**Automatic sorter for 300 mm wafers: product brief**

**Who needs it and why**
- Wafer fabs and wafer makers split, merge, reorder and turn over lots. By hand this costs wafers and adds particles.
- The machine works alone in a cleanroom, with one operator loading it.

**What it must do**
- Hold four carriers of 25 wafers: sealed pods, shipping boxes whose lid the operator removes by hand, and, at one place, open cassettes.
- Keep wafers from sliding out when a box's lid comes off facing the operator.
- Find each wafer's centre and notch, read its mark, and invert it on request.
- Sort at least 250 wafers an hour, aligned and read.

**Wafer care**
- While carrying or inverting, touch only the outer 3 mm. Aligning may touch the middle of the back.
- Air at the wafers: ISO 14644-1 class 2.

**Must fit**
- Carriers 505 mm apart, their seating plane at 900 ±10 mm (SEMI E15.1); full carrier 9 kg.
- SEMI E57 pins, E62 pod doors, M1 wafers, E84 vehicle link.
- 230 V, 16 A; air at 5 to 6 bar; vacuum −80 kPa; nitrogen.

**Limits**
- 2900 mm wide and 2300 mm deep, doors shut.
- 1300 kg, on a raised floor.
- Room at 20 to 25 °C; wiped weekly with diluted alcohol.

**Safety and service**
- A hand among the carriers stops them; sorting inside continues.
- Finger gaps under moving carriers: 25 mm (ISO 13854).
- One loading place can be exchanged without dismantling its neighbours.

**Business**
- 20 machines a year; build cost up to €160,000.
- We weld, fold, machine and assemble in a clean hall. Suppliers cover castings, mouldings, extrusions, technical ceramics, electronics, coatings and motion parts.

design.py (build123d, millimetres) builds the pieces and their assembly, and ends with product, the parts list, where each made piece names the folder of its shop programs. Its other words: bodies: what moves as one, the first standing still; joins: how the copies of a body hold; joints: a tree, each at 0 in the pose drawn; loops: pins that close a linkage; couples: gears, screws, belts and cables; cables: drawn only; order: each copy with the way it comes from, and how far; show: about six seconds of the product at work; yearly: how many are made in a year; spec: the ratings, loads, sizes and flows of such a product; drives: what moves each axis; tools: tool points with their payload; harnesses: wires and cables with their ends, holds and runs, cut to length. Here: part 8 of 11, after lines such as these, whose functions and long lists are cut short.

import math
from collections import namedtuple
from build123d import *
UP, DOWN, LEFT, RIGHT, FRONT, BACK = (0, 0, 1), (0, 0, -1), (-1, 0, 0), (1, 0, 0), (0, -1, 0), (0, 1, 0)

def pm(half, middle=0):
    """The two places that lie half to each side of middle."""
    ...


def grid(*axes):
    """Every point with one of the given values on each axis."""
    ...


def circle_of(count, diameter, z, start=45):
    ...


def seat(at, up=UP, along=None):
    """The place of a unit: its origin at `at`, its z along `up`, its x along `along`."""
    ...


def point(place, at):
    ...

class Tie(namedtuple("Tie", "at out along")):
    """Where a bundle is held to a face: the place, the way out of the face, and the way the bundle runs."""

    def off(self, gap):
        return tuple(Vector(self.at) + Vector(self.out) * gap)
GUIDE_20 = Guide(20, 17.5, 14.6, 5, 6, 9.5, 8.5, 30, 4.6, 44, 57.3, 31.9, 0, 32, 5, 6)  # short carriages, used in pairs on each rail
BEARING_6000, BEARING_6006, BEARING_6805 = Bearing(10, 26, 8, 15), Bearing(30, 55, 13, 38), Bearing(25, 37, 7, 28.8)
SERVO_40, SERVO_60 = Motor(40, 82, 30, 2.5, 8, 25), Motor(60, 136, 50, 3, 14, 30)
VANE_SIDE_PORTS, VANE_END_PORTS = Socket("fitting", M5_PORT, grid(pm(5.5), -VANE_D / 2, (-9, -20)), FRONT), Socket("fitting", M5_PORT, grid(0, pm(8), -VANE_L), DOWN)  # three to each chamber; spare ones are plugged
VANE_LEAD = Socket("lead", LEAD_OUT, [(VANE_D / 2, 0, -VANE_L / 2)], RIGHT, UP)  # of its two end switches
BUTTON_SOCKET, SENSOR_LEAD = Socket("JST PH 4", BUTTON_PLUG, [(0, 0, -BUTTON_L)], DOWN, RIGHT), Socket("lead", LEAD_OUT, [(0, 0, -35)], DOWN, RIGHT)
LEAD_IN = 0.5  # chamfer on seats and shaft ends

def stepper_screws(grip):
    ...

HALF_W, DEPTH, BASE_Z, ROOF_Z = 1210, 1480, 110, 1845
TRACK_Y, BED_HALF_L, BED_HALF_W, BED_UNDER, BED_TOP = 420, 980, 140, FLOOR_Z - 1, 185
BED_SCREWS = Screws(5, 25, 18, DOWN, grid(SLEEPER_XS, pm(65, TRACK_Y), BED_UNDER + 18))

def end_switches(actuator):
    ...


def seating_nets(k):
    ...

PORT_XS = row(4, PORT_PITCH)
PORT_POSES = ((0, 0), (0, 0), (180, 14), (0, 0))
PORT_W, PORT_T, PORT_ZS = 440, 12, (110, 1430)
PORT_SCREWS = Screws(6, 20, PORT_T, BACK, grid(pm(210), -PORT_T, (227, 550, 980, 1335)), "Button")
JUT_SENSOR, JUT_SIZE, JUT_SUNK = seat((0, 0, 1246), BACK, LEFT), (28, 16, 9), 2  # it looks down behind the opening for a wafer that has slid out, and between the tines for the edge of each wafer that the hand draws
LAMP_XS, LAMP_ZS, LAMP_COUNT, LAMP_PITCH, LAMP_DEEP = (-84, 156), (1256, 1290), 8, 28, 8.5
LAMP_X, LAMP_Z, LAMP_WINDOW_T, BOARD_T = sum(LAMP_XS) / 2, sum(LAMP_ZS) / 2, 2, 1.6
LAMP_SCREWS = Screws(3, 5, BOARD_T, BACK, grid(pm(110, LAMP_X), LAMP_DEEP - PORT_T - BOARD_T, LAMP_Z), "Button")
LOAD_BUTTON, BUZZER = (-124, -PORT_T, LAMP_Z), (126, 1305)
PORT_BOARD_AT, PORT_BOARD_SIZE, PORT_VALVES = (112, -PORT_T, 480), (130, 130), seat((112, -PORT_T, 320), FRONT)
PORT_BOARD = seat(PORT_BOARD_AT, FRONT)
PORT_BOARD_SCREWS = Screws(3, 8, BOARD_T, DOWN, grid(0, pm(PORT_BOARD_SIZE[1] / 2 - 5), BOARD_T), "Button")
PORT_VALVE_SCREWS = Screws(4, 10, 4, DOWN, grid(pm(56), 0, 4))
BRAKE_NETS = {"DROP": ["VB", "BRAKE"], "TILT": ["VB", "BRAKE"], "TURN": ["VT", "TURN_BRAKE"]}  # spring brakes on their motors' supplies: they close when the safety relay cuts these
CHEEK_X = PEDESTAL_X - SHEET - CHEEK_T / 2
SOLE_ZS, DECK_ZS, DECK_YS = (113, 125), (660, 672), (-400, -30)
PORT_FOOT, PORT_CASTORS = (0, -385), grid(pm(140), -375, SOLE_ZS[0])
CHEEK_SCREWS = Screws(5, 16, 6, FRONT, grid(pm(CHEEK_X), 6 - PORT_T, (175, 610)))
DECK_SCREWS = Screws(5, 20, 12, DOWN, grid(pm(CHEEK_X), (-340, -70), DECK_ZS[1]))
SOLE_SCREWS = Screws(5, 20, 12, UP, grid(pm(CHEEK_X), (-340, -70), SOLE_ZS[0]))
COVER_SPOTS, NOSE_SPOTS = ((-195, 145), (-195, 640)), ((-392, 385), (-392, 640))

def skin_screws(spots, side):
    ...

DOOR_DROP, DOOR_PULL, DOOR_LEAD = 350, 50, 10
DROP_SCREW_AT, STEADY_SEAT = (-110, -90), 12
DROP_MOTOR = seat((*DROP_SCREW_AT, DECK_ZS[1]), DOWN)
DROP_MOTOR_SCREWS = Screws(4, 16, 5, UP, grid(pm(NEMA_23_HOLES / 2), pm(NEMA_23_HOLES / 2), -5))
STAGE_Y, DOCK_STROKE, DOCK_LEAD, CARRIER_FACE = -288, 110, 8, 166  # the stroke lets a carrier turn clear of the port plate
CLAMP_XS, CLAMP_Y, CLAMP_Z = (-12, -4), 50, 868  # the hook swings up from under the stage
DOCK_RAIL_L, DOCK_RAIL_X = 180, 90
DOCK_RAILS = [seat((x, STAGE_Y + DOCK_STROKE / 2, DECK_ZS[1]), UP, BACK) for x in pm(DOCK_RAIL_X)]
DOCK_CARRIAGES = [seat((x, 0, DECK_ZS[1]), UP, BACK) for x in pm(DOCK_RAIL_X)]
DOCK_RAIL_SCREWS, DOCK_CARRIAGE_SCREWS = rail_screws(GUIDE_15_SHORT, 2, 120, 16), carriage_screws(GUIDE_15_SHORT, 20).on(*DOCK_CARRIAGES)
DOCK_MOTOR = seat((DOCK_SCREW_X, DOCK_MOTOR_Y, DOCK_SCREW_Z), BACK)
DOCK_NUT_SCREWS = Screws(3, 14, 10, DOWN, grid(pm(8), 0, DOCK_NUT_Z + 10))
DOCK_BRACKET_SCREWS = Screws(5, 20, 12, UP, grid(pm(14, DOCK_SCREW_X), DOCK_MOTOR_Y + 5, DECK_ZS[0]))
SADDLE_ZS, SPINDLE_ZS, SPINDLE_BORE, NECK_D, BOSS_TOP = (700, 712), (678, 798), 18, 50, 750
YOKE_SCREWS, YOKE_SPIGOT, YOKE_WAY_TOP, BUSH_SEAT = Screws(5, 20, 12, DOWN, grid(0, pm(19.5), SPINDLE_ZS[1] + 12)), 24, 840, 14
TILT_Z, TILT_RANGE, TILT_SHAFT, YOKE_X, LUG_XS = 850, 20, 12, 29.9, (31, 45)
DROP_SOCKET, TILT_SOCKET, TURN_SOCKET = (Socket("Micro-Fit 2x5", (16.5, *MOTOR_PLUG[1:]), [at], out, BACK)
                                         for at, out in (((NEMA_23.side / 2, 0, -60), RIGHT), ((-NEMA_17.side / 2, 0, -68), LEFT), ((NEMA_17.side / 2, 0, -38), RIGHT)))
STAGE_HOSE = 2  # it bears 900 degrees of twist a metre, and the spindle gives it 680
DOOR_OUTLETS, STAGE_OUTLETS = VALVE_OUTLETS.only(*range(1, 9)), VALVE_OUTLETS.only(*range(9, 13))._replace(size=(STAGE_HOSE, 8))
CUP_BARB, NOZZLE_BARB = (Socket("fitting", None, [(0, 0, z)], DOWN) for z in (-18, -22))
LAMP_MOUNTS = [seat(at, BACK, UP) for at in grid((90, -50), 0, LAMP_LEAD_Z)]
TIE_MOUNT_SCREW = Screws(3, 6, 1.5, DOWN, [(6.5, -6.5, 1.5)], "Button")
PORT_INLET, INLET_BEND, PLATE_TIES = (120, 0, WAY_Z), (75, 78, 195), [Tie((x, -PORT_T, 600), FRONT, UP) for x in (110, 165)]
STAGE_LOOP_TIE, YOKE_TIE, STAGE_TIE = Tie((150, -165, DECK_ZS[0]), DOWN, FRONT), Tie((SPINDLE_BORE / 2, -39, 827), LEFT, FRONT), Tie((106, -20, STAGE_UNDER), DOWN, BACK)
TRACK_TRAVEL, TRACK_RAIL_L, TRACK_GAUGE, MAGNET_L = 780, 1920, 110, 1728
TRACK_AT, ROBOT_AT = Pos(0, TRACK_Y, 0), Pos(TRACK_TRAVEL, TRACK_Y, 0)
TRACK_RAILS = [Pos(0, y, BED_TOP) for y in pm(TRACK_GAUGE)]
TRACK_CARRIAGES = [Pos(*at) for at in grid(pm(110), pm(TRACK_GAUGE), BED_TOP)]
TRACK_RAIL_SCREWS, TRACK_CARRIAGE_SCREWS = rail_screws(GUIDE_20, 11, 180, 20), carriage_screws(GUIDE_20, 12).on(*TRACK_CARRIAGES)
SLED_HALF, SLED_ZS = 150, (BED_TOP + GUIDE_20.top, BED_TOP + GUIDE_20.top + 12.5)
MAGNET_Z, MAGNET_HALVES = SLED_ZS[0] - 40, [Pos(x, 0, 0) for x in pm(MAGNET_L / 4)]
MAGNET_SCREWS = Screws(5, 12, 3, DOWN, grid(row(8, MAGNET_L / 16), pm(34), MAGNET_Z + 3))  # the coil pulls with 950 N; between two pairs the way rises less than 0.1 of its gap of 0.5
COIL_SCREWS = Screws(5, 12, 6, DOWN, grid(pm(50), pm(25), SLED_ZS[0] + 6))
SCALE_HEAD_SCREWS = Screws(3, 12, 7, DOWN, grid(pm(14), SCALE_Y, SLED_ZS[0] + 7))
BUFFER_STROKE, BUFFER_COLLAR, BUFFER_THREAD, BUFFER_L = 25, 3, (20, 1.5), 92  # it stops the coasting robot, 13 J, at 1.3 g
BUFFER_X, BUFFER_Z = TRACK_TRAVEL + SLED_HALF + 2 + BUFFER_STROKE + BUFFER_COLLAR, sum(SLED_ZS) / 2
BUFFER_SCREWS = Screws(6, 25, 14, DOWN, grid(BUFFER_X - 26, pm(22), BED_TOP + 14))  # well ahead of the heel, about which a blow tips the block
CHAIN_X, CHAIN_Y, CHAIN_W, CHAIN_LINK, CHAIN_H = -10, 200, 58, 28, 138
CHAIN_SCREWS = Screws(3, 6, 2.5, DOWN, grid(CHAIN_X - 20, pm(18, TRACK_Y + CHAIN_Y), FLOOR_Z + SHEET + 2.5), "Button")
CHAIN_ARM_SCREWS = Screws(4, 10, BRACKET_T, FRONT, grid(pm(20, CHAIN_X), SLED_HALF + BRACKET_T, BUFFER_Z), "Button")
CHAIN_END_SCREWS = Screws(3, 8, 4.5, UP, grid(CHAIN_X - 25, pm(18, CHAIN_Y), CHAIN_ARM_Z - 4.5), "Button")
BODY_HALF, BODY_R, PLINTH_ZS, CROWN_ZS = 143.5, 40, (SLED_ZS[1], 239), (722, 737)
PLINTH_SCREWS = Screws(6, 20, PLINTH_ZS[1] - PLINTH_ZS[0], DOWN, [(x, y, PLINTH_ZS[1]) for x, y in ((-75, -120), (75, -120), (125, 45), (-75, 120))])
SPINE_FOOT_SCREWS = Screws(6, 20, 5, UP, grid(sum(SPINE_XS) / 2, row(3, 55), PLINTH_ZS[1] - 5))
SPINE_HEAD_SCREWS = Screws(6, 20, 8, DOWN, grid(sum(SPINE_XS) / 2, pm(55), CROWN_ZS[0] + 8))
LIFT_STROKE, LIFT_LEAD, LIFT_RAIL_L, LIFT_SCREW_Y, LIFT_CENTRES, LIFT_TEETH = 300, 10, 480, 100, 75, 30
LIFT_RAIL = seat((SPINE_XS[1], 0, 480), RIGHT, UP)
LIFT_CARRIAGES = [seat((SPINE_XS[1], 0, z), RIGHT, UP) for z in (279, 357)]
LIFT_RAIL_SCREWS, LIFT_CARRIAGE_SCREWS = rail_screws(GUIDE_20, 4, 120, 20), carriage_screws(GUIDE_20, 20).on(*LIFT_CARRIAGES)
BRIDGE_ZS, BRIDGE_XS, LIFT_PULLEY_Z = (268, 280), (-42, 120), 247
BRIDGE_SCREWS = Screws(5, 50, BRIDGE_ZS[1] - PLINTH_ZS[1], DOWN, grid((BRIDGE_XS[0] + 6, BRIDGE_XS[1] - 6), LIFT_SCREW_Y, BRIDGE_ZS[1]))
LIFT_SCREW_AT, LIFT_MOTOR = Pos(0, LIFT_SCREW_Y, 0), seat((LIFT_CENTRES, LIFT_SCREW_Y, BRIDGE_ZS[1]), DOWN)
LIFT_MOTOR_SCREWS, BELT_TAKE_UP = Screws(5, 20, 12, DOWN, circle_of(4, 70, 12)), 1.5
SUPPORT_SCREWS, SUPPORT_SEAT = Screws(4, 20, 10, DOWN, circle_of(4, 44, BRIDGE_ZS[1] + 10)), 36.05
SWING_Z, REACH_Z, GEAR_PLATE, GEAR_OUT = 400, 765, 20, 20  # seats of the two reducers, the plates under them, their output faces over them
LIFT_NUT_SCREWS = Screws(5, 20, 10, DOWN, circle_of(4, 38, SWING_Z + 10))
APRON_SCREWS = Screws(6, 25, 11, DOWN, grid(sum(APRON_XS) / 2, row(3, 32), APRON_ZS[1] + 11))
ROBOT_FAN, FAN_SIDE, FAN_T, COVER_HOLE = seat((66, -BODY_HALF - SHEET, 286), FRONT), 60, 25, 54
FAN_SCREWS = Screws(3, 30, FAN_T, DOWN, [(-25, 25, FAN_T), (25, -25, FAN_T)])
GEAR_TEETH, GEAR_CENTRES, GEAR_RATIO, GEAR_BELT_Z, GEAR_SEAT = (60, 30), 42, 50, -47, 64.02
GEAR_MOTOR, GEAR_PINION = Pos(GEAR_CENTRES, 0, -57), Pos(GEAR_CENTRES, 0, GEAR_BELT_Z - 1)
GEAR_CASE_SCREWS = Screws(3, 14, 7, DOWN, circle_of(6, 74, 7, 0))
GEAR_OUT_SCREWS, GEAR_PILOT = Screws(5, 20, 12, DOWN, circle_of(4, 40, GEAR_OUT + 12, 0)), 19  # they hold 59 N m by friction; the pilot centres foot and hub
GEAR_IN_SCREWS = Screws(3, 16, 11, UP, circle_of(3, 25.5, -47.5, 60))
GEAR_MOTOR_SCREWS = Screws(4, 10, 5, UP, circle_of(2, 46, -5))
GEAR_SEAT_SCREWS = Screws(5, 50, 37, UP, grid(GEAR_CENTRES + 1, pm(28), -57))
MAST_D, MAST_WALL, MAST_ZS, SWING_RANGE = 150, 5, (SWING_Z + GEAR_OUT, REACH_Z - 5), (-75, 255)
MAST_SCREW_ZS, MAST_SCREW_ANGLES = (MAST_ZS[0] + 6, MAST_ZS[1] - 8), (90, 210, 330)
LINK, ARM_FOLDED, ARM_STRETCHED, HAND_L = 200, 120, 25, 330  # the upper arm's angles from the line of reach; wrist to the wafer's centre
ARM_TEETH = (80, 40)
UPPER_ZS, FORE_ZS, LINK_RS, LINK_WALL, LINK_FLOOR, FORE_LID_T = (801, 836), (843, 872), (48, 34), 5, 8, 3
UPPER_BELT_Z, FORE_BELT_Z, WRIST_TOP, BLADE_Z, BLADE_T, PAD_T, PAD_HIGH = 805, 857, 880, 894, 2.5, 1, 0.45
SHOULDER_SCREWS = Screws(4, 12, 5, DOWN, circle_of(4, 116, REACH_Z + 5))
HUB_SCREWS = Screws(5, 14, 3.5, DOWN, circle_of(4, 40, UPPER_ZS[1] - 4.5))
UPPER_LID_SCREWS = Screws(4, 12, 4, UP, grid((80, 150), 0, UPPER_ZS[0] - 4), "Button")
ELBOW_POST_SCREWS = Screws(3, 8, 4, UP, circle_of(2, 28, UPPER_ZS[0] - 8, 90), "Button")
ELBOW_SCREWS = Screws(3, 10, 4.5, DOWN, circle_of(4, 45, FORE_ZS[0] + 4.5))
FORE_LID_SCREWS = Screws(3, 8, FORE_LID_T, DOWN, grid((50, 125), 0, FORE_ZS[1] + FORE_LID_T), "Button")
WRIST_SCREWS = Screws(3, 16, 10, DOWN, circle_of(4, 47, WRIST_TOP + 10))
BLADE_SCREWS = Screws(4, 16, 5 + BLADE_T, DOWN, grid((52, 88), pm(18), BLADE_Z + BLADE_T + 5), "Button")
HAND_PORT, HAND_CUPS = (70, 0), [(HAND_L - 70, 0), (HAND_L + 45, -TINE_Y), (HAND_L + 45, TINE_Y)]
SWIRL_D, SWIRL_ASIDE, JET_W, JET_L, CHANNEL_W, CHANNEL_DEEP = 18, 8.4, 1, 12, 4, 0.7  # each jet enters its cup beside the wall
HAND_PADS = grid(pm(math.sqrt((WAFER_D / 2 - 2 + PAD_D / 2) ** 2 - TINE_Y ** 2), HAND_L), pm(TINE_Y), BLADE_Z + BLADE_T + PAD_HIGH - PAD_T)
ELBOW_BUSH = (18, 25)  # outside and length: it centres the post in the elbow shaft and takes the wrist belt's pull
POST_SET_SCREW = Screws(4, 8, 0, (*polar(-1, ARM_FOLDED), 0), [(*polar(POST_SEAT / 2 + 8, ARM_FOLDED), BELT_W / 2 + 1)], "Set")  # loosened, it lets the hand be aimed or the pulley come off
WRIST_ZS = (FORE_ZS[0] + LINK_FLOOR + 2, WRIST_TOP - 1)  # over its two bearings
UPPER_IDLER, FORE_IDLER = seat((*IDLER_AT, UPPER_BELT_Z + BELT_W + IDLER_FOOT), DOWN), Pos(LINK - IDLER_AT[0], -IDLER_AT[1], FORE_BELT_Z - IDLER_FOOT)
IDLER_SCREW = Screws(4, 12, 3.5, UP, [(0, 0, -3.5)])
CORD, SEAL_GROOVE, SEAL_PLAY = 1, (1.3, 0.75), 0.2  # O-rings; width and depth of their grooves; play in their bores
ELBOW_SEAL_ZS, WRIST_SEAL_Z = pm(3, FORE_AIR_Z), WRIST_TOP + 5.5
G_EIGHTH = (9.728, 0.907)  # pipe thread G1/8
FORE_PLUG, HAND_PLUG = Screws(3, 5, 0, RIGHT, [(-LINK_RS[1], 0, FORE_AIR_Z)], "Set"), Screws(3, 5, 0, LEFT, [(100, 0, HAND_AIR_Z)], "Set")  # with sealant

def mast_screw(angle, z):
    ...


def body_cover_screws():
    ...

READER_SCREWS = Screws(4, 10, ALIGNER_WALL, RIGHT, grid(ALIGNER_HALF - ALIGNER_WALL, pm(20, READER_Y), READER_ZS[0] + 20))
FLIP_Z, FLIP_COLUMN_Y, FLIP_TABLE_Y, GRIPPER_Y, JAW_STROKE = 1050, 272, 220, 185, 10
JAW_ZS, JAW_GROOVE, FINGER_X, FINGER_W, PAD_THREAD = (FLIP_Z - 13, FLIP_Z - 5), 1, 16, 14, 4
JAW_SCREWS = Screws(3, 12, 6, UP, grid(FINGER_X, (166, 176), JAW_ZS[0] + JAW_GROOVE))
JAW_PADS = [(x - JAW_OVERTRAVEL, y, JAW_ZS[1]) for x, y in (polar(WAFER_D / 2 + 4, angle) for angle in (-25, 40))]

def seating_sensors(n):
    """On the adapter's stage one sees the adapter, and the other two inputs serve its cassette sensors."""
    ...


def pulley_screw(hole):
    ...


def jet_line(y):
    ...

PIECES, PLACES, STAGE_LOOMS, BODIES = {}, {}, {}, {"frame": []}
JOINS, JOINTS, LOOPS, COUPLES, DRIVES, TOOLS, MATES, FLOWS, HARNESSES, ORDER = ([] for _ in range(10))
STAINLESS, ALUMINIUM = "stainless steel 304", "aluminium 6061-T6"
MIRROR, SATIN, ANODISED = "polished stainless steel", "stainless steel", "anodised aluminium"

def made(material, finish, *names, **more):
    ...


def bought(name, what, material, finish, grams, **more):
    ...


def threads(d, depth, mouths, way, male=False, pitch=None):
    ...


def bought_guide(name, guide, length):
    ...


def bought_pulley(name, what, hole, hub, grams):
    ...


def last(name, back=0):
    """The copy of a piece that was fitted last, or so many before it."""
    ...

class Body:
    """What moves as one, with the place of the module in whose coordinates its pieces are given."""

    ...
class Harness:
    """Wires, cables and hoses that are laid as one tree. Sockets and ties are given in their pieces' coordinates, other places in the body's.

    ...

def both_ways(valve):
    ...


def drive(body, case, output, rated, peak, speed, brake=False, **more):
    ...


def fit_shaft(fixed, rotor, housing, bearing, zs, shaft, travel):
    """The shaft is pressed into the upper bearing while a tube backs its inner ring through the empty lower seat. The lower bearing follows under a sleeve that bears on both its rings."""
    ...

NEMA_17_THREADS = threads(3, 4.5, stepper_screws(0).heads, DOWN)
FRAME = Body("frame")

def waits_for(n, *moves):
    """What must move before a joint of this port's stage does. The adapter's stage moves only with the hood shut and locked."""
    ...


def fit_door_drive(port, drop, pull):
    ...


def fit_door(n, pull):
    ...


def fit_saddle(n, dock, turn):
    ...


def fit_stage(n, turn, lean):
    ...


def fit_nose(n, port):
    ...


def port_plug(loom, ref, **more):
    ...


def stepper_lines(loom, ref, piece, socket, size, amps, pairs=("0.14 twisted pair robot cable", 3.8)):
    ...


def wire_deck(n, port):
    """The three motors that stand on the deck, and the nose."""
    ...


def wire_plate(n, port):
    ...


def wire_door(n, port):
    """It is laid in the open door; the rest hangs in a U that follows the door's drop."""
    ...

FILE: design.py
def wire_stage(n, port, turn):
    """Fine leads and hoses pass up the spindle loose, so that each twists by itself; they are tied at mid-turn, and take 90 degrees each way."""
    loom, clamp = Harness(f"Stage {n}", port, after=f"@stage {n}"), both_ways("CLAMP")
    stepper_lines(loom, "J5", "Tilt motor", TILT_SOCKET, "AWG24 flex", 1, ("0.08 twisted pair torsion cable", 2.4))
    loom.wires("J5", "Tilt motor", "AWG24 flex", 0.15, BRAKE_NETS["TILT"])
    sensors = [last("Pod sensor", back) for back in range(len(seating_sensors(n)))][::-1]
    for k, (plug, sensor) in enumerate(zip([port_plug(loom, ref) for ref in ("J9", "J12", "J12")], sensors), 1):
        loom.wires(plug, loom.end(f"seated {k}", sensor, SENSOR_LEAD, seating_nets(k)), "AWG26 flex", 0.03)
    loom.wires("J9", loom.end("clamp switches", "Vane case", VANE_LEAD, end_switches("CLAMP")), "AWG28 flex", 0.01)
    loom.end("valves", "Port valves", STAGE_OUTLETS, [*clamp, "PURGE", "PURGE"])
    loom.hoses("valves", loom.end("clamp", "Vane case", VANE_END_PORTS, clamp), STAGE_HOSE)
    for back, key in enumerate(("right nozzle", "left nozzle")):
        loom.hoses("valves", loom.end(key, last("Purge nozzle", back), NOZZLE_BARB, ["PURGE"]), STAGE_HOSE)
    plate, deck = loom.tie("plate", "Port plate", PLATE_TIES[1], 5.5), loom.tie("deck", "Port deck", STAGE_LOOP_TIE, 5.5)
    loom.run("J5", 95, (157, -42, 552), plate)
    loom.run("J9", 135, (174, -36, 505), (172, -28, 560), plate)
    loom.run("J12", 105, (172, -38, 552), plate)
    loom.run("valves", 290, (135, -45, 400), (155, -65, 470), (163, -52, 545), plate, cover="ties")
    exit_way = [tuple(Vector(point(turn.place, at)) - port.place.position) for at in ((0, 2, 798), (0, -10, 822))]
    yoke = loom.tie("yoke", "Tilt yoke", YOKE_TIE, 5.2)
    loom.body = Body(f"tilt {n}", PLACES["Stage plate"][-1])
    loom.run(yoke, 275, (-35, -70, 834), (-98, -35, 848), (-108, 20, 862), (-85, CLAMP_Y, CLAMP_Z), "clamp")
    loom.run(yoke, 240, (-22, -60, 832), (-56, -20, 842), (-56, 55, 844), (-38, 86, 858), "clamp switches")
    loom.run(yoke, 150, (30, -74, 836), (75, -86, 845), "right nozzle")
    loom.run(yoke, 150, (-30, -74, 836), (-75, -86, 845), "left nozzle")
    ways = ((FRONT, 170, (-30, -58, 842), (-62, -25, 878), (-77, 2, 886), (-80, 14, 850)), (FRONT, 175, (30, -62, 846), (62, -25, 878), (77, 2, 886), (80, 14, 850)),
            (LEFT, 122, (-6, -72, 842), (-8, -92, 872), (6, -99, 886), (18, -100, 850)))
    for k, (sensor, (out, *way, loop)) in enumerate(zip(sensors, ways), 1):
        barrel = loom.tie(f"barrel {k}", sensor, Tie(tuple(6 * Vector(out) + Vector(0, 0, -30)), out, DOWN), 1.3)
        loom.run(yoke, *way, barrel, 45, loop, f"seated {k}", cover="sleeve")
    loom.run(yoke, 175, (30, -68, 840), (85, -62, 868), loom.tie("under", "Stage plate", STAGE_TIE, 3.1), 75, "Tilt motor", cover="ties")
    loom.body = port
    loom.run(plate, 185, (162, -38, 642), (155, -90, 653), deck, 456, (135, -235, 648), (75, -282, 644), (20, STAGE_Y, 654), (0, STAGE_Y, 690), *exit_way, yoke)
    STAGE_LOOMS[n] = loom


def fit_port(n):
    swung, lean = PORT_POSES[n - 1]
    port = Body("frame", Pos(PORT_XS[n - 1], 0, 0))
    drop, pull, drop_screw, dock_screw = (Body(f"{name} {n}", port.place) for name in ("door drop", "door pull", "drop screw", "dock screw"))
    dock = Body(f"dock {n}", port.place * Pos(0, STAGE_Y, 0))
    turn = Body(f"turn {n}", dock.place * Rot(0, 0, swung))
    port.joint("slide", dock, (DOCK_RAIL_X, STAGE_Y, DECK_ZS[1]), BACK, (0, DOCK_STROKE), **waits_for(n, (f"tilt {n}", -lean), (turn.name, -swung)))
    dock.joint("hinge", turn, (0, 0, BOSS_TOP), UP, (-swung, 180 - swung), **waits_for(n, (f"tilt {n}", -lean)))
    port.joint("hinge", dock_screw, point(DOCK_MOTOR, (0, 0, 0)), BACK)
    port.joint("hinge", drop_screw, point(DROP_MOTOR, (0, 0, 0)), UP)
    steps = [port.put("Port plate", UP, 10)]
    plate = last("Port plate")
    steps += [port.put("Protrusion sensor", BACK, 10, [JUT_SENSOR], glue=plate), port.put("Lamp board", FRONT, 20, [seat((LAMP_X, LAMP_DEEP - PORT_T, LAMP_Z), FRONT)]), port.screw(LAMP_SCREWS),
              port.put("Lamp window", FRONT, 10, glue=plate), port.put("Load button", FRONT, 30, [seat(LOAD_BUTTON, FRONT)]),
              port.put("Tie mount", BACK, 15, LAMP_MOUNTS), port.screw(TIE_MOUNT_SCREW.on(*LAMP_MOUNTS)),
              port.put("Port board", FRONT, 20, [PORT_BOARD]), port.screw(PORT_BOARD_SCREWS.on(PORT_BOARD)), port.put("Port valves", FRONT, 20, [PORT_VALVES]), port.screw(PORT_VALVE_SCREWS.on(PORT_VALVES))]
    steps += fit_door_drive(port, drop, pull) + fit_door(n, pull)
    steps += [port.put("Cheek", FRONT, 30, grid(pm(CHEEK_X), 0, 0)), port.screw(CHEEK_SCREWS), port.put("Port sole", DOWN, 30), port.screw(SOLE_SCREWS),
              port.put("Steady bush", DOWN, 20, [(*DROP_SCREW_AT, SOLE_ZS[0])], press=last("Port sole")), port.put("Port castor", DOWN, 20, PORT_CASTORS)]
    steps += [port.put("Port foot", DOWN, 35, [(*PORT_FOOT, 0)]), port.put("Port deck", UP, 30), port.screw(DECK_SCREWS),
              port.unit("Drop motor", UP, 570, [DROP_MOTOR], (drop_screw, "Drop screw")), port.screw(DROP_MOTOR_SCREWS.on(DROP_MOTOR)),
              port.put("Dock rail", UP, 30, DOCK_RAILS), port.screw(DOCK_RAIL_SCREWS.on(*DOCK_RAILS)), dock.put("Dock carriage", FRONT, 80, DOCK_CARRIAGES)]
    steps += fit_saddle(n, dock, turn)
    steps += port.group(f"dock drive {n}", [port.put("Dock bracket", UP, 10), port.unit("Dock motor", FRONT, 160, [DOCK_MOTOR], (dock_screw, "Dock screw"), (dock, "Dock nut")), port.screw(stepper_screws(6).on(DOCK_MOTOR))], FRONT, 150)
    steps += [port.screw(DOCK_BRACKET_SCREWS), Body(dock.name, port.place).screw(DOCK_NUT_SCREWS.on(DOCK_MOTOR))]
    yoke = [turn.put("Tilt yoke", UP, 10), turn.put("Tilt shaft", LEFT, 100, [seat((0, 0, TILT_Z), RIGHT)], press=last("Tilt yoke"))]
    steps += turn.group(f"yoke {n}", yoke, UP, 20) + [turn.screw(YOKE_SCREWS)] + fit_stage(n, turn, lean)
    for side, piece in ((-1, "Left pedestal cover"), (1, "Right pedestal cover")):
        steps += [port.lead(piece, [(side * 30, 0, 0), (0, -420, 0)]), port.screw(skin_screws(COVER_SPOTS, side))]
    steps += fit_nose(n, port)
    COUPLES.extend([{"follows": dock_screw.name, "drive": dock.name, "ratio": -360 / DOCK_LEAD, "between": [last("Dock screw"), last("Dock nut")], "unit": True},
                    {"follows": drop_screw.name, "drive": drop.name, "ratio": -360 / DOOR_LEAD, "between": [last("Drop screw"), last("Drop nut")], "unit": True}])
    drive(dock, last("Dock motor"), last("Dock screw"), 90, 90, 60)
    drive(drop, last("Drop motor"), last("Drop screw"), 400, 600, 120, True)
    wire_deck(n, port)
    wire_plate(n, port)
    wire_door(n, port)
    wire_stage(n, port, turn)
    return port.group(f"port {n}", steps, FRONT, 120) + [port.screw(PORT_SCREWS)]


# ---- Track and robot
made(ALUMINIUM, ANODISED, "Track bed", "Track sled", "Buffer block", "Robot plinth", "Robot spine", "Robot crown", "Lift bridge", "Lift apron", "Lift bracket", "Reducer pulley", "Motor seat", "Mast foot", "Mast", "Mast head",
     "Shoulder pulley", "Shoulder hub", "Upper arm", "Upper arm lid", "Elbow pulley", "Post pulley", "Forearm", "Forearm lid", "Wrist pulley", "Hand holder", "Hand clamp")
made(STAINLESS, SATIN, "Chain arm", "Robot cover")
made("stainless steel 303", SATIN, "Elbow shaft", "Elbow post", "Wrist post")
made("ceramic Al2O3", "#f0ead8 plastic", "Hand blade", "Hand sole")
made("PEEK ESD", "black plastic", "Hand pad")
bought("Wafer", "silicon wafer 300", "silicon", "#59607a plastic", 128, prop=True)
bought_guide("Track", GUIDE_20, TRACK_RAIL_L)
bought_guide("Lift", GUIDE_20, LIFT_RAIL_L)
TRACK_UNIT, LIFT_UNIT, SUPPORT_UNIT = "iron-core linear motor 210 N, peak 450 N, magnet way in two lengths of 864", "ground ball screw and nut 16 x 10, thread 430 long", "flanged fixed support FK12 with lock nut"
bought("Magnet way", TRACK_UNIT, "steel", "blackened steel", 3515)
bought("Motor coil", TRACK_UNIT, "laminated steel", "black plastic", 1500, threads=threads(5, 7, [(x, y, SLED_ZS[0]) for x, y, _ in COIL_SCREWS.heads], DOWN))
bought("Track scale", "absolute optical scale 8 x 1620, self-adhesive", "stainless steel", "ground steel", 40)
bought("Scale head", "absolute optical read head, 0.1 um, 5 V", "aluminium", "black paint", 40, threads=threads(3, 7, [(x, y, SLED_ZS[0]) for x, y, _ in SCALE_HEAD_SCREWS.heads], DOWN))
bought("Track buffer", "sealed hydraulic shock absorber M20 x 1.5 with lock nut, stroke 25, 39 J", "steel", "blackened steel", 210, threads=threads(BUFFER_THREAD[0], BED_HALF_L - BUFFER_X + BUFFER_COLLAR, [(0, 0, BUFFER_COLLAR)], DOWN, True, BUFFER_THREAD[1]))
bought("Cable chain", "cleanroom drag chain 23 x 47 inside, R 55, travel 1560", "PA6", "black plastic", 640)
bought("Chain bracket", "end bracket for a drag chain 58 wide", "PA6", "black plastic", 14)
bought("Cover bush", "split snap-in reducing cable bushing 54 to 26", "PA6", "black plastic", 7)
bought("Lift screw", LIFT_UNIT, "bearing steel", "ground steel", 690)
bought("Lift nut", LIFT_UNIT, "bearing steel", "ground steel", 241)
bought("Screw support", SUPPORT_UNIT, "steel", "blackened steel", 190)
bought("Screw support sleeve", SUPPORT_UNIT, "bearing steel", "ground steel", 37)
LIFT_SERVO, ARM_SERVO, REDUCER = "cleanroom servo motor, tapped flange 60, 400 W, 3000 rpm, brake, D shaft, one cable", "cleanroom servo motor, flange 40, 100 W, 3000 rpm, D shaft, one cable", "sealed hollow strain wave reducer 17, 50 to 1, 16 N m"
bought("Lift motor", LIFT_SERVO, "laminated steel", "black paint", 1490, threads=threads(5, 8.5, LIFT_MOTOR_SCREWS.mouths, DOWN))
bought("Lift motor shaft", LIFT_SERVO, "steel", "ground steel", 70)
bought("Arm motor", ARM_SERVO, "laminated steel", "black paint", 460)

bought("Arm motor shaft", ARM_SERVO, "steel", "ground steel", 21)
bought("Reducer case", REDUCER, "steel", "blackened steel", 750)
bought("Reducer output", REDUCER, "steel", "ground steel", 190, threads=threads(GEAR_OUT_SCREWS.d, 10, GEAR_OUT_SCREWS.mouths, DOWN))
bought("Reducer input", REDUCER, "steel", "ground steel", 90, threads=threads(3, 6, circle_of(3, 25.5, -36.5, 60), UP))
bought_pulley("Lift pinion", "toothed pulley HTD 3M, 30 teeth, bore 14", SERVO_60.shaft, 24, 17)
bought_pulley("Lift pulley", "toothed pulley HTD 3M, 30 teeth, bore 10", 10, 20, 19)
bought_pulley("Arm pinion", "toothed pulley GT2, 30 teeth, 9 wide, bore 8", SERVO_40.shaft, 18, 9)
bought("Lift belt", "toothed belt HTD 3M, 9 wide, 240 long", "rubber PU", "black rubber", 4)
bought("Reducer belt", "toothed belt GT2, 9 wide, 176 long", "rubber PU", "black rubber", 3)
bought("Arm belt", "toothed belt HTD 3M, 9 wide, 585 long", "rubber PU", "black rubber", 10)
bought("Belt idler", "flanged belt idler 16 x 9 with ball bearings, on a post tapped M4", "stainless steel", SATIN, 16, threads=threads(4, 10, [(0, 0, 0)], UP))
bought("Elbow fitting", "push-in elbow G1/8 for 3 tube", "brass", "chrome", 9, threads=threads(G_EIGHTH[0], 5.5, [(0, 0, 0)], DOWN, True, G_EIGHTH[1]))
bought("Elbow seal", "ORING 14x1", "rubber FKM", "black rubber", 0.07)
bought("Elbow bush", "dry-running PTFE-lined composite bush 16 x 18 x 25", "bronze", "bronze", 10)
bought("Hand seal", "ORING 10x1", "rubber FKM", "black rubber", 0.05)
bought("Wrist circlip", "external circlip DIN 471 25 x 1.2", "stainless spring steel 301", SATIN, 1.9, flexible=True)
bought("Robot fan", "fan 60 x 25, 65 m3/h, 200 Pa, 24 V 6 W", "PBT", "black plastic", 90)
for name, number, grams in (("Steady", 6000, (6, 13)), ("Arm", 6805, (8, 14))):
    for part, mass in zip(("inner", "outer"), grams):
        bought(f"{name} bearing {part}", f"BEARING {number}", "bearing steel", "ground steel", mass)


def fit_reducer(on, out, z):
    """Servo motor, belt and reducer in the plate of `on`; they turn `out`."""
    fixed = on.at(Pos(0, 0, z))
    rotor, motor = Body(f"{out.name} input", fixed.place), Body(f"{out.name} motor", fixed.place)
    reducer = [fixed.step(fixed.copies("Reducer case") + out.copies("Reducer output", [(0, 0, z)]) + rotor.copies("Reducer input"), UP, 10), rotor.put("Reducer pulley", DOWN, 30), rotor.screw(GEAR_IN_SCREWS)]
    steps = fixed.group(f"{out.name} reducer", reducer, UP, 85) + [fixed.screw(GEAR_CASE_SCREWS)]
    steps += fixed.group(motor.name, [fixed.put("Motor seat", UP, 10), fixed.unit("Arm motor", DOWN, 35, [GEAR_MOTOR], (motor, "Arm motor shaft")), fixed.screw(GEAR_MOTOR_SCREWS.on(GEAR_MOTOR)),
                                      motor.put("Arm pinion", UP, 35, [GEAR_PINION]), motor.screw(pulley_screw(SERVO_40.shaft).on(GEAR_PINION))], RIGHT, 140)
    steps += [fixed.screw(GEAR_SEAT_SCREWS), fixed.wind("Reducer belt", Pos(0, 0, GEAR_BELT_Z))]
    fixed.joint("hinge", rotor, (0, 0, 0), UP)
    fixed.joint("hinge", motor, point(GEAR_MOTOR, (0, 0, 0)), UP)
    COUPLES.extend([{"follows": rotor.name, "drive": out.name, "ratio": -GEAR_RATIO, "between": [last("Reducer input"), last("Reducer output")], "unit": True},
                    {"follows": motor.name, "drive": rotor.name, "between": [last("Arm pinion"), last("Reducer pulley")], "belt": last("Reducer belt")}])
    drive(out, last("Arm motor"), last("Arm motor shaft"), 16, 34, 180)
    return steps


def fit_track(sled):
    """The sled is bolted to its carriages before there is a magnet on the bed, and each half of the way goes on with the sled rolled to the other end. They come off in the reverse order."""
    bed = FRAME.at(TRACK_AT)
    steps = [bed.put("Track bed", UP, 10), bed.put("Track rail", UP, 30, TRACK_RAILS), bed.screw(TRACK_RAIL_SCREWS.on(*TRACK_RAILS)),
             bed.put("Track scale", UP, 10, glue=last("Track bed")), sled.put("Track carriage", LEFT, TRACK_RAIL_L, TRACK_CARRIAGES[:2]), sled.put("Track carriage", RIGHT, SLED_HALF, TRACK_CARRIAGES[2:])]
    for end in (bed, bed.at(Rot(0, 0, 180))):
        steps += [end.put("Buffer block", UP, 30), end.screw(BUFFER_SCREWS), end.put("Track buffer", RIGHT, 55, [seat((BUFFER_X, 0, BUFFER_Z), LEFT)])]
    bench = [sled.put("Track sled", UP, 10), sled.put("Motor coil", DOWN, 20), sled.screw(COIL_SCREWS), sled.put("Scale head", DOWN, 20), sled.screw(SCALE_HEAD_SCREWS)]
    bed.joint("slide", sled, (TRACK_TRAVEL, TRACK_GAUGE, BED_TOP), RIGHT, (-2 * TRACK_TRAVEL, 0))
    steps = [{"group": "track", "steps": steps}, {"put": ["@track"], "path": [(0, 0, 30), (-2 * HALF_W, 0, 0)]}, FRAME.screw(BED_SCREWS), *sled.group("sled", bench, UP, 50), sled.screw(TRACK_CARRIAGE_SCREWS)]
    for half, rolled in zip(MAGNET_HALVES, ({}, {"aside": dict.fromkeys(BODIES[sled.name], (-2 * TRACK_TRAVEL, 0, 0))})):
        steps += [{"put": step["put"], "path": [(0, 0, 150), (math.copysign(2 * HALF_W, half.position.X), 0, 0)], **rolled} for step in (bed.put("Magnet way", UP, 0, [half]), bed.screw(MAGNET_SCREWS.on(half)))]
    drive(sled, last("Magnet way"), last("Motor coil"), 210, 450, 800)
    return steps


def fit_lift(sled, lift, swing):
    screw, motor = Body("lift screw", sled.place * LIFT_SCREW_AT), Body("lift motor", sled.place)
    fixed, pinion, pulley = sled.at(LIFT_SCREW_AT), Pos(LIFT_CENTRES, LIFT_SCREW_Y, LIFT_PULLEY_Z), Pos(0, 0, LIFT_PULLEY_Z)
    steps = [sled.put("Robot plinth", UP, 10), sled.put("Robot spine", UP, 20), sled.screw(SPINE_FOOT_SCREWS), sled.put("Lift rail", RIGHT, 30, [LIFT_RAIL]), sled.screw(LIFT_RAIL_SCREWS.on(LIFT_RAIL)),
             *[lift.put("Lift carriage", UP, 500, [place]) for place in LIFT_CARRIAGES]]
    bridge = [sled.put("Lift bridge", UP, 10), fixed.step(fixed.copies("Screw support") + screw.copies("Screw support sleeve", [(0, 0, LIFT_PULLEY_Z + 16.5)]), UP, 30), fixed.screw(SUPPORT_SCREWS),
              screw.put("Lift screw", UP, 60, press=last("Screw support sleeve")),  # the support's lock nut takes the thrust
              screw.put("Lift pulley", DOWN, 30, [pulley]), screw.screw(pulley_screw(10).on(pulley)),
              sled.unit("Lift motor", UP, 40, [LIFT_MOTOR], (motor, "Lift motor shaft")), sled.screw(LIFT_MOTOR_SCREWS.on(LIFT_MOTOR)),
              motor.put("Lift pinion", DOWN, 30, [pinion]), motor.screw(pulley_screw(SERVO_60.shaft).on(pinion)), fixed.wind("Lift belt", Pos(0, 0, LIFT_PULLEY_Z + 1))]
    steps += sled.group("lift drive", bridge, BACK, 80) + [sled.screw(BRIDGE_SCREWS), lift.put("Lift apron", RIGHT, 20), lift.screw(LIFT_CARRIAGE_SCREWS),
                                                          lift.put("Lift bracket", UP, 500), lift.screw(APRON_SCREWS),
                                                          lift.put("Lift nut", UP, 400, [LIFT_SCREW_AT]), lift.screw(LIFT_NUT_SCREWS.on(LIFT_SCREW_AT))]
    sled.joint("slide", lift, point(LIFT_CARRIAGES[0], (0, 0, 0)), UP, (0, LIFT_STROKE))
    fixed.joint("hinge", screw, (0, 0, BRIDGE_ZS[1]), UP)
    sled.joint("hinge", motor, point(LIFT_MOTOR, (0, 0, 0)), UP)
    lift.joint("hinge", swing, (0, 0, SWING_Z + 10), UP, SWING_RANGE)
    COUPLES.extend([{"follows": screw.name, "drive": lift.name, "ratio": -360 / LIFT_LEAD, "between": [last("Lift screw"), last("Lift nut")], "unit": True},
                    {"follows": motor.name, "drive": screw.name, "between": [last("Lift pinion"), last("Lift pulley")], "belt": last("Lift belt")}])
    drive(lift, last("Lift motor"), last("Lift motor shaft"), 700, 2000, 300, True)
    steps += fit_reducer(lift, swing, SWING_Z) + [swing.put("Mast foot", UP, 330), swing.screw(GEAR_OUT_SCREWS.on(Pos(0, 0, SWING_Z))), swing.put("Mast", UP, 330)]
    steps += [swing.screw(mast_screw(angle, MAST_SCREW_ZS[0])) for angle in MAST_SCREW_ANGLES]
    steps.append(screw.unit("Steady bearing inner", UP, 50, [(0, 0, CROWN_ZS[0])], (sled, "Steady bearing outer"), press=last("Lift screw")))
    return steps + [sled.put("Robot crown", UP, 50, press=last("Steady bearing outer")), sled.screw(SPINE_HEAD_SCREWS)]


def fit_arm(swing):
    upper = Body("reach", swing.place * Rot(0, 0, ARM_FOLDED))
    elbow = upper.at(Pos(LINK, 0, 0))
    fore = Body("elbow", elbow.place * Rot(0, 0, -2 * ARM_FOLDED))
    hand = Body("wrist", fore.place * Pos(LINK, 0, 0) * Rot(0, 0, ARM_FOLDED))
    swing.joint("hinge", upper, (0, 0, REACH_Z + 10), UP, (ARM_STRETCHED - ARM_FOLDED, 0))
    elbow.joint("hinge", fore, (0, 0, UPPER_ZS[1] - 9), UP, (0, 2 * (ARM_FOLDED - ARM_STRETCHED)))
    fore.joint("hinge", hand, (LINK, 0, FORE_BELT_Z + 9), UP, (ARM_STRETCHED - ARM_FOLDED, 0))
    steps = swing.group("mast head", [swing.put("Mast head", UP, 10)] + fit_reducer(swing, upper, REACH_Z), UP, 160)
    steps += [swing.screw(mast_screw(angle, MAST_SCREW_ZS[1])) for angle in MAST_SCREW_ANGLES]
    steps += [swing.put("Shoulder pulley", UP, 30), swing.screw(SHOULDER_SCREWS), upper.put("Shoulder hub", UP, 40), upper.screw(GEAR_OUT_SCREWS.on(Pos(0, 0, REACH_Z)))]
    link = [upper.put("Upper arm", UP, 10), *fit_shaft(elbow, fore, "Upper arm", "Arm bearing", (UPPER_ZS[1] - 18, UPPER_ZS[1] - BEARING_6805.width), "Elbow shaft", 40)]
    link += [fore.put("Elbow pulley", DOWN, 25, [(0, 0, UPPER_BELT_Z - 1)], press=last("Elbow shaft"))]
    link += [fore.put("Elbow bush", UP, 30, [(0, 0, FORE_ZS[0] - LEAD_IN - ELBOW_BUSH[1])], press=last("Elbow shaft")), upper.put("Belt idler", DOWN, 25, [UPPER_IDLER]), upper.screw(IDLER_SCREW.on(UPPER_IDLER))]
    steps += upper.group("upper arm", link, UP, 40) + [upper.screw(HUB_SCREWS), upper.wind("Arm belt", Pos(0, 0, UPPER_BELT_Z))]
    COUPLES.append({"follows": fore.name, "drive": upper.name, "ratio": -ARM_TEETH[0] / ARM_TEETH[1], "between": [last("Elbow pulley"), last("Shoulder pulley")], "belt": last("Arm belt"), "planet": True})
    steps.append(upper.put("Upper arm lid", RIGHT, 280))  # it is screwed tight once the post has found its bush
    post = [elbow.put("Elbow post", UP, 10), *(elbow.wind("Elbow seal", Pos(0, 0, z), "opened") for z in ELBOW_SEAL_ZS)]
    steps += elbow.group("elbow post", post, DOWN, 80) + [elbow.screw(ELBOW_POST_SCREWS), upper.screw(UPPER_LID_SCREWS), elbow.put("Elbow fitting", DOWN, 15, [seat((0, 0, UPPER_ZS[0] - 8), DOWN)])]
    link = [fore.put("Forearm", UP, 10), fore.screw(FORE_PLUG), fore.put("Wrist post", DOWN, 50, [(LINK, 0, 0)], press=last("Forearm")),
            fore.put("Belt idler", UP, 25, [FORE_IDLER]), fore.screw(IDLER_SCREW.on(FORE_IDLER))]
    steps += fore.group("forearm", link, UP, 40) + [fore.screw(ELBOW_SCREWS), elbow.put("Post pulley", UP, 25, [(0, 0, FORE_BELT_Z - 1)]), elbow.screw(POST_SET_SCREW.on(Pos(0, 0, FORE_BELT_Z - 1)))]
    wrist = [hand.put("Wrist pulley", UP, 10)]
    for way, z in ((DOWN, FORE_ZS[0] + LINK_FLOOR + 2), (UP, WRIST_TOP - 1 - BEARING_6805.width)):
        wrist.append(hand.unit("Arm bearing outer", way, 15, [(0, 0, z)], (fore, "Arm bearing inner"), press=last("Wrist pulley")))
        JOINS.append([last("Arm bearing inner"), last("Wrist post"), "press"])
    steps += hand.group("wrist", wrist, UP, 40) + [fore.wind("Wrist circlip", Pos(LINK, 0, WRIST_ZS[1]), "opened"), fore.wind("Hand seal", Pos(LINK, 0, WRIST_SEAL_Z), "opened")]
    steps += [fore.wind("Arm belt", seat((LINK, 0, FORE_BELT_Z), UP, LEFT)), fore.put("Forearm lid", UP, 20), fore.screw(FORE_LID_SCREWS),
              hand.put("Hand holder", UP, 20), hand.screw(WRIST_SCREWS), hand.screw(HAND_PLUG), hand.put("Hand seal", UP, 10, [(*HAND_PORT, BLADE_Z - SEAL_GROOVE[1] / 2)])]
    COUPLES.append({"follows": hand.name, "drive": fore.name, "ratio": -ARM_TEETH[1] / ARM_TEETH[0], "between": [last("Wrist pulley"), last("Post pulley")], "belt": last("Arm belt"), "planet": True})
    return steps, hand


def fit_robot():
    sled, lift = Body("track", ROBOT_AT), Body("lift", ROBOT_AT)
    swing = Body("swing", ROBOT_AT * Rot(0, 0, -90))
    steps = fit_track(sled)
    body = fit_lift(sled, lift, swing)
    arm, hand = fit_arm(swing)
    steps += [{"group": "robot", "steps": body + arm}, {"put": ["@robot"], "path": [(0, 0, 80), (0, -90, 0), (-TRACK_TRAVEL - HALF_W - 300, 0, 0)]}]
    steps += [sled.screw(PLINTH_SCREWS._replace(heads=[head])) for head in PLINTH_SCREWS.heads]
    for half, side in ((sled, -1), (sled.at(Rot(0, 0, 180)), 1)):
        steps += [half.lead("Robot cover", [(0, -2, 0), (0, 0, 55), (0, -150, 0), (side * 400, 0, 0), (0, 150, 0)]), half.screw(body_cover_screws())]
    steps += [sled.put("Robot fan", FRONT, 20, [ROBOT_FAN]), sled.screw(FAN_SCREWS.on(ROBOT_FAN)), sled.put("Cover bush", BACK, 15, [Rot(0, 0, 180) * ROBOT_FAN], snap=last("Robot cover")),
              FRAME.at(TRACK_AT).lead("Cable chain", [(0, 0, CHAIN_H), (-TRACK_TRAVEL, 0, 0), (0, -CHAIN_Y, 0), (-1.5 * HALF_W, 0, 0)]), FRAME.screw(CHAIN_SCREWS),
              {"group": "chain arm", "steps": [sled.put("Chain arm", UP, 10), sled.put("Chain bracket", DOWN, 20), sled.screw(CHAIN_END_SCREWS)]},
              {"put": ["@chain arm"], "path": [(0, 0, 80), (-400, 0, 0), (0, -CHAIN_Y, 0)]}, sled.screw(CHAIN_ARM_SCREWS)]
    blade = [hand.put("Hand sole", UP, 10), hand.put("Hand blade", UP, 10, glue=last("Hand sole")), hand.put("Hand pad", UP, 10, HAND_PADS, glue=last("Hand blade"))]
    steps += hand.group("hand", blade, UP, 20) + [hand.put("Hand clamp", UP, 20), hand.screw(BLADE_SCREWS)]
    wafer = (HAND_L, 0, BLADE_Z + BLADE_T + PAD_HIGH)
    x, y = HAND_CUPS[1]
    FLOWS.append({"of": "air", "bar": 3, "in": point(PLACES["Elbow fitting"][0], (0, 0, 8)), "out": point(hand.place, (x - JET_L / 2, jet_line(y), BLADE_Z + 1 + CHANNEL_DEEP / 2)), "bore": 0.6})
    TOOLS.append({"on": last("Hand blade"), "at": point(hand.place, wafer), "payload_kg": 0.15})
    return steps + [hand.put("Wafer", UP, 20, [wafer], rests=[last("Hand pad", k) for k in range(len(HAND_PADS))])]


# ---- Stations, controls and carriers
made(ALUMINIUM, ANODISED, "Aligner housing", "Flipper column", "Adapter base", "Hinge gutter")
made(ALUMINIUM, ANODISED, "Flipper jaw", threads=threads(PAD_THREAD, JAW_ZS[1] - JAW_ZS[0], JAW_PADS, DOWN))
made("PEEK ESD", "black plastic", "Aligner chuck")
made("PEEK ESD", "black plastic", "Jaw pad", threads=threads(PAD_THREAD, 6.7, [(0, 0, JAW_ZS[0] - JAW_ZS[1])], UP, True))
made(STAINLESS, SATIN, "Control plate", "Adapter collar", "Collar stay", "Hood bar")
made("acetal (POM)", "dark grey plastic", "Cassette guide", "Cassette stop", "Adapter foot")
made(ALUMINIUM, "black anodised aluminium", "Adapter pier", "Pane cleat")
made("aluminium 5052-H32", ANODISED, "Hood wall", "Hood top", "Hood rim", "Adapter cradle")
made("acrylic", "clear", "Hood pane")
CHUCK_UNIT, FLIP_UNIT, GRIP_UNIT = "hollow-shaft stepper 42 with encoder and vacuum union, 0.4 N m, 24 V 1.7 A", "air rotary actuator with table, two end switches and a rotary union for air and signals, size 20, 180 degrees, 1.8 N m at 5 bar", "twin-piston gripper cylinder with two end switches, spring closed, stroke 10, 20 N a finger"
bought("Chuck motor", CHUCK_UNIT, "laminated steel", "black paint", 380, threads=NEMA_17_THREADS)
bought("Chuck motor shaft", CHUCK_UNIT, "stainless steel", SATIN, 19)
bought("Edge sensor", "line camera edge sensor fork, 28 mm field, 24 V", "aluminium", "black paint", 240)
bought("Mark reader", "wafer mark reader with light, PoE 12 W", "aluminium", "dark grey paint", 420, threads=threads(4, 8, READER_SCREWS.mouths, RIGHT))
bought("Flip actuator", FLIP_UNIT, "aluminium", "aluminium", 620, threads=threads(5, 8, grid(pm(22), FLIP_COLUMN_Y, FLIP_Z), FRONT))
bought("Flip table", FLIP_UNIT, "aluminium", "aluminium", 90, threads=threads(4, 7, grid(0, FLIP_TABLE_Y, pm(14, FLIP_Z)), BACK))
bought("Gripper body", GRIP_UNIT, "aluminium", "aluminium", 245)
bought("Gripper finger", GRIP_UNIT, "stainless steel", SATIN, 40, threads=threads(3, 12, [(0, y, z) for _, y, z in JAW_SCREWS.mouths], UP))
bought("Mounting rail", "top-hat rail 35 x 7.5, 950 long", "steel", "zinc steel", 330)
bought("Circuit breaker", "two-pole circuit breaker C10, 230 V", "PA6", "white plastic", 220)
bought("Contactor", "contactor 18 A with mirror contact, coil 24 V", "PA6", "dark grey plastic", 360)
bought("Safety relay", "safety controller: nine two-channel inputs, monitored reset, delayed outputs for two contactors, five two-channel power outputs of 6 A, field switching, 24 V", "PA6", "yellow plastic", 420)
bought("Power supply", "rail power supply 230 V to 24 V, 40 A", "aluminium", "aluminium", 2400)
bought("Controller", "motion controller with fieldbus, four CAN ports, a stepper stage and 32 points, each with a supply terminal of its own, 24 V", "PC", "dark grey plastic", 520)
bought("Terminal row", "fifty-six terminals to 6 mm2 with bridges: earth, feed-through, and fused for 24 V (load zone 20 A, each port 6.3 A, computer 4 A, stations 3.15 A, controller and monitor 2 A, "
       "relay, its sensors and the controller's points 1.6 A each, ionizer and exhaust valve 1 A)", "PA6", "light grey plastic", 700)
bought("Servo drive", "fieldbus servo amplifier with a dynamic brake that shorts the motor when the mains drop, 230 V, 400 W", "PC", "dark grey plastic", 900)
bought("Computer", "fanless industrial computer, 24 V 60 W", "aluminium", "dark grey paint", 3500)
bought("Valve manifold", "manifold of eight latching 5/2 valves with pressure switches, IO-Link, and a lockable safety exhaust valve ahead of flipper and ports, 24 V", "aluminium", "aluminium", 1400)
bought("Filter regulator", "filter regulator G1/4 with gauge, 0.01 um, 0.5 to 7 bar", "aluminium", "light grey paint", 520)
bought("Wiring duct", "slotted duct 40 x 60, 1300 long", "PVC", "light grey plastic", 480)
bought("Duct lid", "snap-on lid for a duct 40 wide, 1300 long", "PVC", "light grey plastic", 140)
bought("Earth stud", "collared weld stud M6 x 20", STAINLESS, SATIN, 7, threads=threads(6, 17, [(0, 0, 3)], UP, True))
